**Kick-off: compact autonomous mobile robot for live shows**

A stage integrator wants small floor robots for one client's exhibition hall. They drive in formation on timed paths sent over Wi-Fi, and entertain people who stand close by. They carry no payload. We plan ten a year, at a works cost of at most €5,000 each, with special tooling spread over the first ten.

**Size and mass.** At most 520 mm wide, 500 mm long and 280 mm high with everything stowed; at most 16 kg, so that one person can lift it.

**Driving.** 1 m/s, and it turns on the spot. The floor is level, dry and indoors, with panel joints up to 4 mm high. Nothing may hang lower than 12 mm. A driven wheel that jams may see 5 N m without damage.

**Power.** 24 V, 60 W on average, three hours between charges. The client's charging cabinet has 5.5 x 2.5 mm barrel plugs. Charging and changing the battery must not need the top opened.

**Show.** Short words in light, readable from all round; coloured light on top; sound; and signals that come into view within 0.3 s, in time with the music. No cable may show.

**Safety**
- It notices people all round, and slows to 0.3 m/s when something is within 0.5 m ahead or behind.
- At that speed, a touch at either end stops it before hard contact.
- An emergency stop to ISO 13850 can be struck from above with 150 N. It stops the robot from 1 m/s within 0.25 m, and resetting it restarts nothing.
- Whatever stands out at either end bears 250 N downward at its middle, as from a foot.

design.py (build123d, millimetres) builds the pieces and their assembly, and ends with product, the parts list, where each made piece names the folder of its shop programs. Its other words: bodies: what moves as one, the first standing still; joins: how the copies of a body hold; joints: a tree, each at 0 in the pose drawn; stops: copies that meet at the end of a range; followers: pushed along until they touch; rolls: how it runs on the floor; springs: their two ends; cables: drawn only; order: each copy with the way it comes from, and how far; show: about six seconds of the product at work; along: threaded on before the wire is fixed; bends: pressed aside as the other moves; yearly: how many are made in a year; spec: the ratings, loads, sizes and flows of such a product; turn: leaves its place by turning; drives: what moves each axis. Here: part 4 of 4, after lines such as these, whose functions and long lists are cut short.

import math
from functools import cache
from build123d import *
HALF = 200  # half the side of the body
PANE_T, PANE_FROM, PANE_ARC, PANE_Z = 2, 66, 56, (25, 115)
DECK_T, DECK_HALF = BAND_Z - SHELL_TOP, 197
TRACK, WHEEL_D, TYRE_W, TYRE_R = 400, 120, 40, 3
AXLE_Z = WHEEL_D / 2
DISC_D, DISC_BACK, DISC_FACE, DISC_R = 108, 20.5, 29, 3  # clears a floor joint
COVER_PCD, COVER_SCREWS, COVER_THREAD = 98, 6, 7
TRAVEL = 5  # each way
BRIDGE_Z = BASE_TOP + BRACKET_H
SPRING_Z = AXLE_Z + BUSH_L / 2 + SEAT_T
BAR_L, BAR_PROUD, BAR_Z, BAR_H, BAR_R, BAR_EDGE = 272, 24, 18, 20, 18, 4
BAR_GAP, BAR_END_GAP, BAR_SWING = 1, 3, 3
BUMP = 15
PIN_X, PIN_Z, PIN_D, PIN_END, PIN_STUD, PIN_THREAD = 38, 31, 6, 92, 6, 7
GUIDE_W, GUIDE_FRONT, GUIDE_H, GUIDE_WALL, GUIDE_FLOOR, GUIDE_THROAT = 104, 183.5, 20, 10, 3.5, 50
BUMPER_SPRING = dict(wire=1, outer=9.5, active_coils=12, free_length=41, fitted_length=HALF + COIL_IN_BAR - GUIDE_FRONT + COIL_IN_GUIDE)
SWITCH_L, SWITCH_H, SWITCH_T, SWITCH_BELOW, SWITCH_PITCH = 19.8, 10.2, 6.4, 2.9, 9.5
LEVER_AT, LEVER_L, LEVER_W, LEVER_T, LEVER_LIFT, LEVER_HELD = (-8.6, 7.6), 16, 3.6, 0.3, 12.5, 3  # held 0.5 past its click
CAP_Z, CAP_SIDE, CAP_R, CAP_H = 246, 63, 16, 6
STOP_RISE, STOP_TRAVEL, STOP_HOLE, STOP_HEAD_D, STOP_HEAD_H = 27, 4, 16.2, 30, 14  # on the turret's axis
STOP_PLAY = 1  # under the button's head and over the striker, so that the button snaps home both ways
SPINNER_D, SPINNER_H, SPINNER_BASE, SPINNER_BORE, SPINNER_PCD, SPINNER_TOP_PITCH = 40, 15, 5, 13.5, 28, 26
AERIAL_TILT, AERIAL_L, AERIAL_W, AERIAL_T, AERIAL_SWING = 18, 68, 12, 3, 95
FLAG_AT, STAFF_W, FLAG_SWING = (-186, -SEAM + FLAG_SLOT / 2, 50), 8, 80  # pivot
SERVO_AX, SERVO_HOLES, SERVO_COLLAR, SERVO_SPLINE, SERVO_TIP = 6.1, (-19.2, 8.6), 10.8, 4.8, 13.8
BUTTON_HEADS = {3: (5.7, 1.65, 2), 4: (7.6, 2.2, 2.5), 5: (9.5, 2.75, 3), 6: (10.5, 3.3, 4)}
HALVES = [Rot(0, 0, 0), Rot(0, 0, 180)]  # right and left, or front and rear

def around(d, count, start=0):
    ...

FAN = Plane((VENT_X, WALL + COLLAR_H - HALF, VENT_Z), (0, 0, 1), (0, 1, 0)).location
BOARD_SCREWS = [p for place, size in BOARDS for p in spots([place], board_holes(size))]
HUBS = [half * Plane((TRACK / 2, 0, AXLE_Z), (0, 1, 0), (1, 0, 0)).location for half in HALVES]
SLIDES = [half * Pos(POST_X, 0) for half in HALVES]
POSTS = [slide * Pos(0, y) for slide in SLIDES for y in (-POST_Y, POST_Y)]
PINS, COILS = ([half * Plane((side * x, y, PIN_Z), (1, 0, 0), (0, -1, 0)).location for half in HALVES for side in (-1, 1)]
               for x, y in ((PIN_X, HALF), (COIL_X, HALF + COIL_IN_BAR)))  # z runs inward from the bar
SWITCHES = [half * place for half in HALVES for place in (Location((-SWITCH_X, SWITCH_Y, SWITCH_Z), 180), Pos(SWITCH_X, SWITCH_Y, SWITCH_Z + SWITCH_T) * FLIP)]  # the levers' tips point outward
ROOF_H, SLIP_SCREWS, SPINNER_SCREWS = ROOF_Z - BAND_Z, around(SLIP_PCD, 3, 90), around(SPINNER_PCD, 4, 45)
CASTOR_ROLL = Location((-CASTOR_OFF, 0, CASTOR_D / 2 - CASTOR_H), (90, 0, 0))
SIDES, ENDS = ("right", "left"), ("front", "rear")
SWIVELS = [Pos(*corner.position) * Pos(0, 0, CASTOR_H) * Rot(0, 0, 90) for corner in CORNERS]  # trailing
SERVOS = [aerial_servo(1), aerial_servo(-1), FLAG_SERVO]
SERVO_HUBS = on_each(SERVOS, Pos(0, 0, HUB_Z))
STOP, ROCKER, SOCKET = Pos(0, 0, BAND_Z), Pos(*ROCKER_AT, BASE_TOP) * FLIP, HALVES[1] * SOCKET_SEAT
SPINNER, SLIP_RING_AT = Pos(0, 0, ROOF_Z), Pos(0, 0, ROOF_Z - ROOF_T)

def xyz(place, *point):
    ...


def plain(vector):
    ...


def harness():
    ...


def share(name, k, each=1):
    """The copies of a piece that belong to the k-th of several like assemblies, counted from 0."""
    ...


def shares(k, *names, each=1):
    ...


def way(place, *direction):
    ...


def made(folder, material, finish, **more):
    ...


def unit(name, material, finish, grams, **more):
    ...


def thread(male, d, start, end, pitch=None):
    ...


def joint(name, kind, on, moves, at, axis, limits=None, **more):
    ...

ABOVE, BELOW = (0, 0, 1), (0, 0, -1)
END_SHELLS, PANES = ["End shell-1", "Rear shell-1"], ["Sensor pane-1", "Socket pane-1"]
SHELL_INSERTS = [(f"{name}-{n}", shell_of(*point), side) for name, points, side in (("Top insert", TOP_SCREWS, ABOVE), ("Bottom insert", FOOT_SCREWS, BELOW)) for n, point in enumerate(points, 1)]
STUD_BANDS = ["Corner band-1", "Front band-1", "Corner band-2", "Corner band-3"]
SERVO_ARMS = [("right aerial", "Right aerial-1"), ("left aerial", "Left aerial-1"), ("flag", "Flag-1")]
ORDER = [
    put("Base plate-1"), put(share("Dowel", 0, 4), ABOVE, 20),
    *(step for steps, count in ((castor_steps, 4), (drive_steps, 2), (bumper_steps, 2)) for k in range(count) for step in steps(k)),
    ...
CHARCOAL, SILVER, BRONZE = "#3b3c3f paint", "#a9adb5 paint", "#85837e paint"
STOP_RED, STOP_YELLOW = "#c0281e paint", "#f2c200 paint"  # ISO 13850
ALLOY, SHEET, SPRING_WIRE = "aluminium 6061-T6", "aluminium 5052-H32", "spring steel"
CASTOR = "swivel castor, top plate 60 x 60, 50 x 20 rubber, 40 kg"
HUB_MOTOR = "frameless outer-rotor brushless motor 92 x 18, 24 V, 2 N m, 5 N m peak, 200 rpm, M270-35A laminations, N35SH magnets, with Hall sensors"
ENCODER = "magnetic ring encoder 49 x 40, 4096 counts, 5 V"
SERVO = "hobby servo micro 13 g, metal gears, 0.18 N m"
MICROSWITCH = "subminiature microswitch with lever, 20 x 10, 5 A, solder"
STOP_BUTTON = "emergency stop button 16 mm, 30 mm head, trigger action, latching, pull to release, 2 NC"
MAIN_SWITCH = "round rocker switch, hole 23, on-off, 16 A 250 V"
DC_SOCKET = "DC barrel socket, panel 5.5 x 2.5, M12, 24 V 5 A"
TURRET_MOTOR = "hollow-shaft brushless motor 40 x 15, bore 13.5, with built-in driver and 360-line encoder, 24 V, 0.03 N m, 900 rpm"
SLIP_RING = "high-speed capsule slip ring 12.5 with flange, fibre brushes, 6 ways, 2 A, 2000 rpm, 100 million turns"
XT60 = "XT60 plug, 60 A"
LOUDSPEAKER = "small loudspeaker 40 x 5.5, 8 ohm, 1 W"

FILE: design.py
COOLING_FAN = "axial fan 40 x 40 x 10, 5 V, 11 m3/h"
SMALL_CIRCLIP = unit("shaft circlip DIN 471 15 x 1, groove 14.3 x 1.1", "spring steel", "blackened steel", 0.7)
STANDARD = {
    "ISO7380 M3x8": ["Board screw", "Pedestal screw", "Hood screw", "Yoke screw"], "ISO7380 M3x10": ["Cover screw"],
    "ISO7380 M4x8": ["Deck screw", "Foot screw", "Strap screw", "Tray screw", "Guide screw", "Plate screw"],
    "ISO7380 M4x10": ["Shell screw", "Band screw"], "ISO7380 M4x12": ["Pillar screw"], "ISO7380 M5x12": ["Bracket screw"], "ISO7380 M6x10": ["Castor screw"],
    "ISO4762 M2.5x6": ["Computer screw", "Rotor screw"], "ISO4762 M2.5x8": ["Turret motor screw"], "ISO4762 M3x16": ["Keeper screw"],
    "ISO4762 M3x8": ["Reader screw"], "ISO4762 M4x20": ["Clamp screw"], "ISO10642 M4x16": ["Bridge screw"], "ISO7045 M2x5": ["Spline screw", "Slip ring screw"],
    "TAPPING 2x6": ["Eye screw", "Ranger screw"], "TAPPING 2x8": ["Servo screw"], "TAPPING 2x12": ["Switch screw"], "TAPPING 2.5x6.5": ["LED board screw", "Trim screw"],
    "TAPPING 3x10": ["Cheek screw", "Hanger screw"], "TAPPING 3x12": ["Mount screw"], "TAPPING 3x16": ["Fan screw"],
    "INSERT M4x6": ["Bar insert", "Top insert", "Bottom insert"], "CLINCH M4": ["Strap nut"], "CLINCH M6": ["Castor nut"],
    "STANDOFF M3x8": ["Board standoff"], "STANDOFF M2.5x8": ["Computer standoff"], "ISO2338 4x10": ["Dowel", "Disc pin"], "ISO2338 6x55": ["Striker"],
    "ISO7089 M8": ["Spring seat"], "FOOT 10x3": ["Bumper buffer"], "MAGNET 6x3": ["Band magnet", "Lid magnet"], "BEARING 6002": ["Bearing inner ring", "Bearing outer ring"],
}

product = {
    "name": "Compact autonomous mobile robot",
    "yearly": 10,
    "pieces": {
        "Base plate": made("base_plate", SHEET, "black anodised aluminium"),
        "Deck": made("deck", SHEET, "black anodised aluminium"),
        "Pillar": made("pillar", ALLOY, "aluminium"),
        "Castor bracket": made("castor_bracket", SHEET, "aluminium"),
        "Drive bracket": made("drive_bracket", ALLOY, "aluminium"),
        "Bridge": made("bridge", ALLOY, "aluminium"),
        "Guide post": made("guide_post", "hardened shaft steel", "steel"),
        "Post spacer": made("post_spacer", ALLOY, "aluminium"),
        "Wheel spring": made("wheel_spring", SPRING_WIRE, "steel"),
        "Axle block": made("axle_block", ALLOY, "aluminium"),
        "Clamp cap": made("clamp_cap", ALLOY, "aluminium"),
        "Axle": made("axle", "steel C45", "blackened steel"),
        "Drum": made("drum", ALLOY, "aluminium"),
        "Hub cover": made("hub_cover", ALLOY, "aluminium"),
        "Wheel disc": made("wheel_disc", "acetal (POM)", "#111113 plastic"),
        "Battery tray": made("battery_tray", SHEET, "aluminium"),
        "Battery strap": made("battery_strap", SHEET, "aluminium"),
        "Battery pad": made("battery_pad", "foam", "black foam"),
        "Bumper guide": made("bumper_guide", "PETG", "black plastic"),
        "Bumper bar": made("bumper_bar", "PETG", CHARCOAL),
        "Bumper pin": made("bumper_pin", "steel C45", "blackened steel"),
        "Bumper yoke": made("bumper_yoke", SHEET, "aluminium"),
        "Bumper spring": made("bumper_spring", SPRING_WIRE, "steel"),
        "End shell": made("end_shell", "PETG", CHARCOAL),
        "Rear shell": made("rear_shell", "PETG", CHARCOAL),
        "Corner shell": made("corner_shell", "PETG", CHARCOAL),
        "Right shell": made("right_shell", "PETG", CHARCOAL),
        "Left shell": made("left_shell", "PETG", CHARCOAL),
        "Sensor pane": made("sensor_pane", "acrylic", "#17171a plastic"),
        "Socket pane": made("socket_pane", "acrylic", "#17171a plastic"),
        "Ranger hanger": made("ranger_hanger", "PETG", "black plastic"),
        "Switch plate": made("switch_plate", SHEET, "aluminium"),
        "Front band": made("front_band", "PETG", SILVER),
        "Corner band": made("corner_band", "PETG", SILVER),
        "Right band": made("right_band", "PETG", SILVER),
        "Left band": made("left_band", "PETG", SILVER),
        "Vent panel": made("vent_panel", "PETG", SILVER),
        "Power board": made("power_board", "FR4", "green board"),
        "Control board": made("control_board", "FR4", "green board"),
        "Driver board": made("driver_board", "FR4", "green board"),
        "Column board": made("column_board", "FR4", "green board"),
        "Long LED board": made("long_strip", "FR4", "green board"),
        "Short LED board": made("short_strip", "FR4", "green board"),
        "Pedestal": made("pedestal", ALLOY, "aluminium"),
        "Turret rotor": made("turret_rotor", "PETG", "black plastic"),
        "Turret sleeve": made("turret_sleeve", "acetal (POM)", "black plastic"),
        "Hood": made("hood", "PETG", STOP_YELLOW),
        "Turret window": made("turret_window", "acrylic", "#b0102c clear"),
        "Turret cap": made("turret_cap", "ABS", STOP_RED),
        "Lid": made("lid", "ABS", BRONZE),
        "Long window": made("long_window", "acrylic", "#7fa6ff plastic"),
        "Short window": made("short_window", "acrylic", "#7fa6ff plastic"),
        "Right cheek": made("right_cheek", "PETG", "black plastic"),
        "Left cheek": made("left_cheek", "PETG", "black plastic"),
        "Right aerial": made("right_aerial", "PETG", BRONZE),
        "Left aerial": made("left_aerial", "PETG", BRONZE),
        "Flag": made("flag", "PETG", "#d6d6d6 plastic"),
        "Flag mount": made("flag_mount", "PETG", "black plastic"),

        "Castor plate": unit(CASTOR, "steel", "zinc steel", 86),
        "Castor fork": unit(CASTOR, "steel", "zinc steel", 93),
        "Castor wheel": unit(CASTOR, "rubber", "black rubber", 33),
        "Motor stator": unit(HUB_MOTOR, "steel", "steel", 400),
        "Motor winding": unit(HUB_MOTOR, "copper", "copper", 190),
        "Motor rotor": unit(HUB_MOTOR, "steel", "blackened steel", 175),
        "Encoder ring": unit(ENCODER, "steel", "blackened steel", 20),
        "Encoder reader": unit(ENCODER, "plastic", "black plastic", 5),
        "Tyre": unit("solid rubber tyre 120 x 40, bore 104", "rubber", "black rubber", 130),
        "Key": unit("parallel key DIN6885 A 6 x 6 x 14, steel C45", "steel", "steel", 3.6),
        "Lead sleeve": unit("silicone sleeving, bore 7, wall 0.5, cut 7 long", "silicone", "black rubber", 0.1, flexible=True),
        "Circlip": unit("shaft circlip DIN 471 20 x 1.2, groove 19 x 1.3", "spring steel", "blackened steel", 1.3),
        "Bearing circlip": SMALL_CIRCLIP, "Bush circlip": SMALL_CIRCLIP,
        "Wave washer": unit("wave spring washer 15 x 22 x 0.25, for 15 mm shaft, 35 N", "spring steel", "blackened steel", 0.39, flexible=True),
        "Ball bush": unit("linear ball bush 8 x 15 x 45, long, 431 N", "bearing steel", "steel", 31),
        "Upper stop washer": unit("rubber washer 7.5 x 12 x 2", "rubber", "black rubber", 0.2),
        "Lower stop washer": unit("rubber washer 7.5 x 14 x 2", "rubber", "black rubber", 0.3),
        "Battery": unit("lithium-ion battery pack 24 V 10 Ah, 20 A, with protection board and thermistor", "plastic", "#2456a6 plastic", 1700),
        "Battery plug": unit(XT60, "plastic", "#e0b020 plastic", 2),
        "Plug contact": unit(XT60, "brass", "brass", 2),
        "Tie mount": unit("self-adhesive tie mount 19 x 19, with cable tie 2.5", "nylon", "white plastic", 1),
        "Bumper switch": unit(MICROSWITCH, "plastic", "black plastic", 1.3),
        "Switch tags": unit(MICROSWITCH, "brass", "silver", 0.28),
        "Switch lever": unit(MICROSWITCH, "stainless steel", "stainless steel", 0.15),
        "Obstacle ranger": unit("time-of-flight laser ranger module, 5 V, 8 m, I2C", "FR4", "black plastic", 2),
        "Turret ranger": unit("lidar ranging core, 12 m, 4500 readings a second, 2 degree beam, class 1, 5 V 0.3 A, serial", "FR4", "black plastic", 5),
        "Fan frame": unit(COOLING_FAN, "plastic", "black plastic", 9.9),
        "Fan rotor": unit(COOLING_FAN, "plastic", "black plastic", 6.8),
        "Loudspeaker": unit(LOUDSPEAKER, "steel", "zinc steel", 10.3),
        "Speaker cone": unit(LOUDSPEAKER, "PET", "black plastic", 0.3),
        "Speaker gasket": unit(LOUDSPEAKER, "card", "black plastic", 0.2),
        "Speaker tags": unit(LOUDSPEAKER, "brass", "tin", 0.1),
        "Computer": unit("single-board computer 85 x 56 with Wi-Fi, 5 V 3 A", "FR4", "green board", 60),
        "Grommet": unit("rubber grommet for a 25 mm hole, 25 x 19, 2 mm panel", "rubber", "black rubber", 3, flexible=True),
        "Main switch": unit(MAIN_SWITCH, "plastic", "black plastic", 6),
        "Rocker": unit(MAIN_SWITCH, "plastic", "black plastic", 2.5),
        "Charging socket": unit(DC_SOCKET, "plastic", "black plastic", 2, threads=[thread(True, 12, (0, 0, 0), (0, 0, -14), 1)]),
        "Socket contacts": unit(DC_SOCKET, "brass", "nickel", 0.55),
        "Socket nut": unit(DC_SOCKET, "brass", "nickel", 2, threads=[thread(False, 12, (0, 0, -PANE_T), (0, 0, -PANE_T - 4.3), 1)]),
        "Stop button": unit(STOP_BUTTON, "plastic", "black plastic", 5, threads=[thread(True, 16, (0, 0, -0.5), (0, 0, -9.5), 1)]),
        "Stop head": unit(STOP_BUTTON, "plastic", "#c0281e plastic", 6),
        "Stop nut": unit(STOP_BUTTON, "plastic", "black plastic", 1.5, threads=[thread(False, 16, (0, 0, -DECK_T), (0, 0, -DECK_T - 4), 1)]),
        "Stop contacts": unit(STOP_BUTTON, "plastic", "black plastic", 5),
        "Slip ring": unit(SLIP_RING, "plastic", "black plastic", 5),
        "Slip ring rotor": unit(SLIP_RING, "plastic", "black plastic", 1),
        "Slip ring coupling": unit("silicone tube, bore 4.8, wall 1.1, cut 7.5 long", "silicone", "black rubber", 0.2, flexible=True),
        "Turret motor": unit(TURRET_MOTOR, "aluminium", "black anodised aluminium", 32, threads=[thread(False, 2.5, (x, y, 0), (x, y, SPINNER_BASE)) for x, y in SPINNER_SCREWS]),
        "Turret motor bell": unit(TURRET_MOTOR, "aluminium", "black anodised aluminium", 26, threads=[thread(False, 2.5, (x, y, SPINNER_H), (x, y, SPINNER_H - 3.8)) for x, y in around(SPINNER_TOP_PITCH, 2)]),
        "Servo": unit(SERVO, "plastic", "black plastic", 12.7),
        "Servo shaft": unit(SERVO, "brass", "brass", 0.69, threads=[thread(False, 2, (0, 0, SERVO_TIP), (0, 0, SERVO_TIP - 4))]),
        "Disc screw": {"bought": "ISO7380 M4x8", "finish": "stainless steel"},
        **{name: {"bought": size} for size, names in STANDARD.items() for name in names},
    },
    "bodies": {
        "frame": ["Base plate-1"],
        **{f"{side} carrier": shares(k, "Axle block", "Clamp cap", "Encoder reader", "Axle", "Key", "Lead sleeve", "Motor stator", "Motor winding", "Circlip", "Bearing circlip", "Wave washer")
           + shares(k, "Ball bush", "Spring seat", "Clamp screw", "Reader screw", "Bearing inner ring", each=2) + share("Bush circlip", k, 4) for k, side in enumerate(SIDES)},
        **{f"{side} wheel": shares(k, "Drum", "Motor rotor", "Tyre", "Hub cover", "Encoder ring", "Disc pin", "Wheel disc", "Disc screw")
           + share("Bearing outer ring", k, 2) + share("Cover screw", k, COVER_SCREWS) for k, side in enumerate(SIDES)},
        **{f"castor {part} {k + 1}": share(f"Castor {part}", k) for k in range(4) for part in ("fork", "wheel")},
        **{f"{end} bumper": shares(k, "Bumper bar", "Bumper yoke") + shares(k, "Bar insert", "Bumper pin", "Yoke screw", each=2) for k, end in enumerate(ENDS)},
        **{f"switch lever {k + 1}": share("Switch lever", k) for k in range(4)},
        **{name: [arm, *shares(k, "Servo shaft", "Spline screw")] for k, (name, arm) in enumerate(SERVO_ARMS)},
        "turret rotor": shares(0, "Turret rotor", "Turret motor bell", "Slip ring rotor", "Slip ring coupling", "Column board", "Turret ranger") + share("Rotor screw", 0, 2) + share("Eye screw", 0, 4),
        "hood": shares(0, "Turret sleeve", "Striker", "Hood", "Turret window", "Turret cap") + shares(0, "Keeper screw", "Hood screw", each=2),
        "stop head": ["Stop head-1"],
        "rocker": ["Rocker-1"],
        "fan rotor": ["Fan rotor-1"],
    },
    # Screws that turn or shake in metal (hubs, axle clamps, castors) get thread locker; only the discs' is listed
    # Threads that pass through printed pieces (bumper pins, turret rotor, servo splines) have a dry nylon patch, which doesn't craze PETG
    "joins": [
        *([copy, "Base plate-1", "press"] for copy in share("Dowel", 0, 4)),
        *([nut, f"Castor bracket-{k + 1}", "press"] for k in range(4) for nut in share("Castor nut", k, 4)),
        *([nut, "Battery strap-1", "press"] for nut in share("Strap nut", 0, 2)),
        *([copy, "Deck-1", "press"] for copy in share("Board standoff", 0, len(BOARD_SCREWS)) + share("Computer standoff", 0, 4)),
        *([copy, f"Bumper bar-{k + 1}", "press"] for k in range(2) for copy in share("Bar insert", k, 2)),
        *([f"Bearing outer ring-{2 * k + n}", f"{seat}-{k + 1}", "press"] for k in range(2) for n, seat in ((1, "Hub cover"), (2, "Drum"))),
        *([*shares(k, *pair), "glue"] for k in range(2) for pair in (("Motor rotor", "Drum"), ("Tyre", "Drum"), ("Encoder ring", "Hub cover"), ("Bumper buffer", "Bumper guide"))),
        *([*pair, "glue"] for k, (shell, pane) in enumerate(zip(END_SHELLS, PANES)) for pair in ((f"Corner shell-{k + 1}", shell), (pane, shell), (pane, f"Corner shell-{k + 1}"))),
        *([*shares(k, "Disc pin", "Drum"), "press"] for k in range(2)),
        *([*shares(k, "Lead sleeve", "Axle"), "glue"] for k in range(2)),  # bedded in silicone, which also holds the lead
        *([*shares(k, "Disc screw", "Drum"), "glue"] for k in range(2)),  # thread locker, medium strength
        *([name, shell, "press"] for name, shell, side in SHELL_INSERTS),
        *([f"{name} stop washer-{k + 1}", f"Guide post-{k + 1}", "press"] for k in range(4) for name in ("Upper", "Lower")),
        *([f"Band magnet-{k + 1}", band, "glue"] for k, band in enumerate(STUD_BANDS)),
        *([*shares(k, "Lid magnet", "Band magnet"), "magnet"] for k in range(4)),
        *([copy, "Lid-1", "glue"] for copy in share("Lid magnet", 0, 4) + share("Long window", 0, 3) + share("Short window", 0, 2)),
        *([*shares(0, *pair), "glue"] for pair in (("Corner band", "Front band"), ("Speaker gasket", "Vent panel"), ("Tie mount", "Lid"), ("Battery pad", "Battery strap"),
                                                  ("Turret window", "Hood"), ("Turret cap", "Turret window"))),
        *([*shares(0, *pair), "press"] for pair in (("Striker", "Turret sleeve"), ("Slip ring coupling", "Slip ring rotor"), ("Slip ring coupling", "Turret rotor"))),
        ["Main switch-1", "Switch plate-1", "snap"],
        *([copy, "Battery-1", "press"] for copy in share("Plug contact", 0, 2)),  # split pins that spring into the pack's socket and pull out by hand
    ],
    "joints": [
        *(joint(f"{side} springing", "slide", "frame", f"{side} carrier", xyz(SLIDES[k], 0, 0, AXLE_Z), ABOVE, (-TRAVEL, TRAVEL), lifted=True) for k, side in enumerate(SIDES)),  # the wheel also drops into dips of the floor
        *(joint(f"{side} wheel", "hinge", f"{side} carrier", f"{side} wheel", HUBS[k].position, (-1, 0, 0)) for k, side in enumerate(SIDES)),
        *(joint(f"castor swivel {k + 1}", "hinge", "frame", f"castor fork {k + 1}", place.position, ABOVE) for k, place in enumerate(SWIVELS)),
        *(joint(f"castor roll {k + 1}", "hinge", f"castor fork {k + 1}", f"castor wheel {k + 1}", (place * CASTOR_ROLL).position, (-1, 0, 0)) for k, place in enumerate(SWIVELS)),
        *(joint(f"{end} bumper", "turn-slide", "frame", f"{end} bumper", xyz(HALVES[k], 0, GUIDE_FRONT - GUIDE_WALL / 2 + BUMP / 2, PIN_Z), way(HALVES[k], 0, -1, 0),
                about=list(ABOVE), range={"slide": [0, BUMP], "turn": [-BAR_SWING, BAR_SWING]}, after={f"{end} bumper.slide": BUMP / 2}) for k, end in enumerate(ENDS)),
        *(joint(f"switch lever {k + 1}", "hinge", "frame", f"switch lever {k + 1}", xyz(place, *LEVER_AT, SWITCH_T / 2), way(place, 0, 0, 1), (0, LEVER_LIFT - LEVER_HELD)) for k, place in enumerate(SWITCHES)),
        joint("right aerial", "hinge", "frame", "right aerial", SERVO_HUBS[0].position, way(SERVOS[0], 0, 0, -1), (0, AERIAL_SWING)),
        joint("left aerial", "hinge", "frame", "left aerial", SERVO_HUBS[1].position, way(SERVOS[1], 0, 0, 1), (0, AERIAL_SWING)),
        joint("flag", "hinge", "frame", "flag", FLAG_AT, (0, -1, 0), (0, FLAG_SWING)),
        joint("turret", "hinge", "frame", "turret rotor", SPINNER.position, ABOVE),
        joint("turret press", "slide", "frame", "hood", SPINNER.position, BELOW, (-STOP_PLAY, STOP_TRAVEL), holds_by=["Striker-1", "Stop head-1"]),  # the button's detent holds the turret up, and its latch holds it down
        joint("stop button", "slide", "frame", "stop head", STOP.position, BELOW, (0, STOP_TRAVEL)),
        joint("main switch", "hinge", "frame", "rocker", ROCKER.position, way(ROCKER, -1, 0, 0), (0, 20), holds_by=["Main switch-1", "Rocker-1"]),
        joint("fan", "hinge", "frame", "fan rotor", FAN.position, (0, 1, 0)),
    ],
    "stops": [
        *({"joint": f"{side} springing", "at": at, "between": shares(2 * k, name, washer)} for k, side in enumerate(SIDES)
          for name, washer, at in (("Ball bush", "Lower stop washer", -TRAVEL), ("Spring seat", "Upper stop washer", TRAVEL))),
        *({"joint": f"{end} bumper.slide", "at": 0, "between": shares(k, "Bumper yoke", "Bumper guide")} for k, end in enumerate(ENDS)),
        *({"joint": f"{end} bumper.slide", "at": BUMP, "between": [f"Bumper bar-{k + 1}", "Base plate-1"]} for k, end in enumerate(ENDS)),
        {"joint": "turret press", "at": -STOP_PLAY, "between": ["Striker-1", "Pedestal-1"]},
        {"joint": "turret press", "at": STOP_TRAVEL, "between": ["Turret sleeve-1", "Deck-1"]},
    ],
    "bends": [shares(k, "Bumper buffer", "Bumper bar") for k in range(2)],
    "followers": [
        *({"joint": f"switch lever {k + 1}", "between": [f"Switch lever-{k + 1}", f"Bumper yoke-{k // 2 + 1}"], "toward": 1} for k in range(4)),
        {"joint": "stop button", "between": ["Stop head-1", "Striker-1"], "toward": -1},
    ],
    "springs": [
        *({"copy": f"Wheel spring-{k + 1}", "from": [f"{SIDES[k // 2]} carrier", plain(xyz(post, 0, 0, SPRING_Z))], "to": ["frame", plain(xyz(post, 0, 0, BRIDGE_Z))]} for k, post in enumerate(POSTS)),
        *({"copy": f"Bumper spring-{k + 1}", "from": [f"{ENDS[k // 2]} bumper", plain(seat.position)], "to": ["frame", plain(xyz(seat, 0, 0, BUMPER_SPRING["fitted_length"]))]} for k, seat in enumerate(COILS)),
    ],
    "drives": [
        *({"joint": f"{side} wheel", "by": shares(k, "Motor stator", "Motor rotor"), "rated": 2, "peak": 5, "speed": 960} for k, side in enumerate(SIDES)),
        *({"joint": name, "by": shares(k, "Servo", "Servo shaft"), "rated": 0.06, "peak": 0.18, "speed": 500} for k, (name, arm) in enumerate(SERVO_ARMS)),
        {"joint": "turret", "by": ["Turret motor-1", "Turret motor bell-1"], "rated": 0.03, "peak": 0.06, "speed": 5400},
    ],
    "rolls": {"along": [0, 1, 0], "wheels": [*([f"{side} wheel", f"Tyre-{k + 1}"] for k, side in enumerate(SIDES)), *([f"castor roll {k + 1}", f"Castor wheel-{k + 1}"] for k in range(4))]},
    # Supply rails:
    #   24 V battery, 10 Ah, 20 A: battery pair > 15 A blade fuse on the power board > main switch pair > power board. The charging pair joins behind the fuse, by a diode.
    #   24 V drives, 2 x 6 A peak and 1 A: main relay on the power board > each driver board (with its 26 V clamp), the servos' converter and, by a 0.75 A fuse, the turret motor (0.3 A peak).
    #   5 V servos, 2.1 A at stall, of 5: first buck converter, behind the main relay > control board.
    #   5 V controller, 3.6 A with all lights white, of 5: second buck converter > control board, which feeds lights (2.3 A), turret column and lidar (0.6 A), rangers, fan and amplifier.
    #   5 V computer, 3 A of 5: third buck converter > the computer's USB-C socket.
    # Stop: behind a 0.5 A fuse, the button's two break contacts (four wires) feed a self-holding relay, and this feeds the coils of the main relay and of a brake relay on each driver board.
    #   When they drop, all six drives lose their supply, and each hub motor is parted from its bridges and shorted through 1 ohm: the tyres' grip stops the robot from 1 m/s in 0.14 m.
    #   The same holds with the power off. Pulling the turret up starts nothing: on the operator's word the controller checks that the drives' rail has fallen (no welded contact),
    #   pulses the self-holding relay, lets the rail charge through 15 ohm, and only then closes the main relay. These signals run in a 5-core lead.
    # Each hub motor: three half bridges on its driver board, by an 8-core lead through the axle (phases and Hall sensors); its contacts are latched into their housing after threading.
    # Each encoder: 4-core lead to its driver board. Each driver board: three wires from the power board (the third for its brake relay), 3-core CAN lead to the control board; it makes its own 5 V.
    # On the control board: three servos (three wires), bumper switches (a pair each, closed at rest), two obstacle rangers (4-core), turret motor (5-core, with its encoder), slip ring (6-core; on to
    # the LED column, three wires, and the lidar, four: 300 points a turn), LED boards (a chain, fed at both ends), fan and loudspeaker (a pair each), computer (3-core, to its serial socket).
    # Leads between the robot's own boards run from pin 1 to pin 1.
    # Each lead ends in a keyed plug, and only like circuits share a kind and size of socket; only the battery's plug is drawn
    "cables": harness(),
    "order": ORDER,
    "show": [
        {"light": True, "seconds": 0.5},
        {"move": {"right aerial": 90, "left aerial": 90, "turret": 720}, "seconds": 1},
        {"move": {"roll": 500, "turret": 2160}, "seconds": 2},
        {"move": {"flag": 70, "right aerial": 40, "turret": 2880}, "seconds": 0.8},
        {"move": {"flag": 20, "right aerial": 90, "left aerial": 40, "turret": 3600}, "seconds": 0.7},
        {"move": {"flag": 0, "right aerial": 0, "left aerial": 0, "turret": 4320}, "seconds": 1},
    ],
    "spec": {
        "size": [2 * (TRACK / 2 + DISC_FACE + BUTTON_HEADS[4][1]), 2 * (HALF + BAR_PROUD), CAP_Z + CAP_H],
        "grams": 14000,
        "volts": 24, "watts": 60, "run_hours": 3,
        "loads": [{"joint": "right wheel", "newton_metres": 5}, {"on": "Bumper bar-1", "newtons": 250, "way": [0, 0, -1], "at": [0, HALF + BAR_PROUD / 2, BAR_Z + BAR_H]}],
    },
}
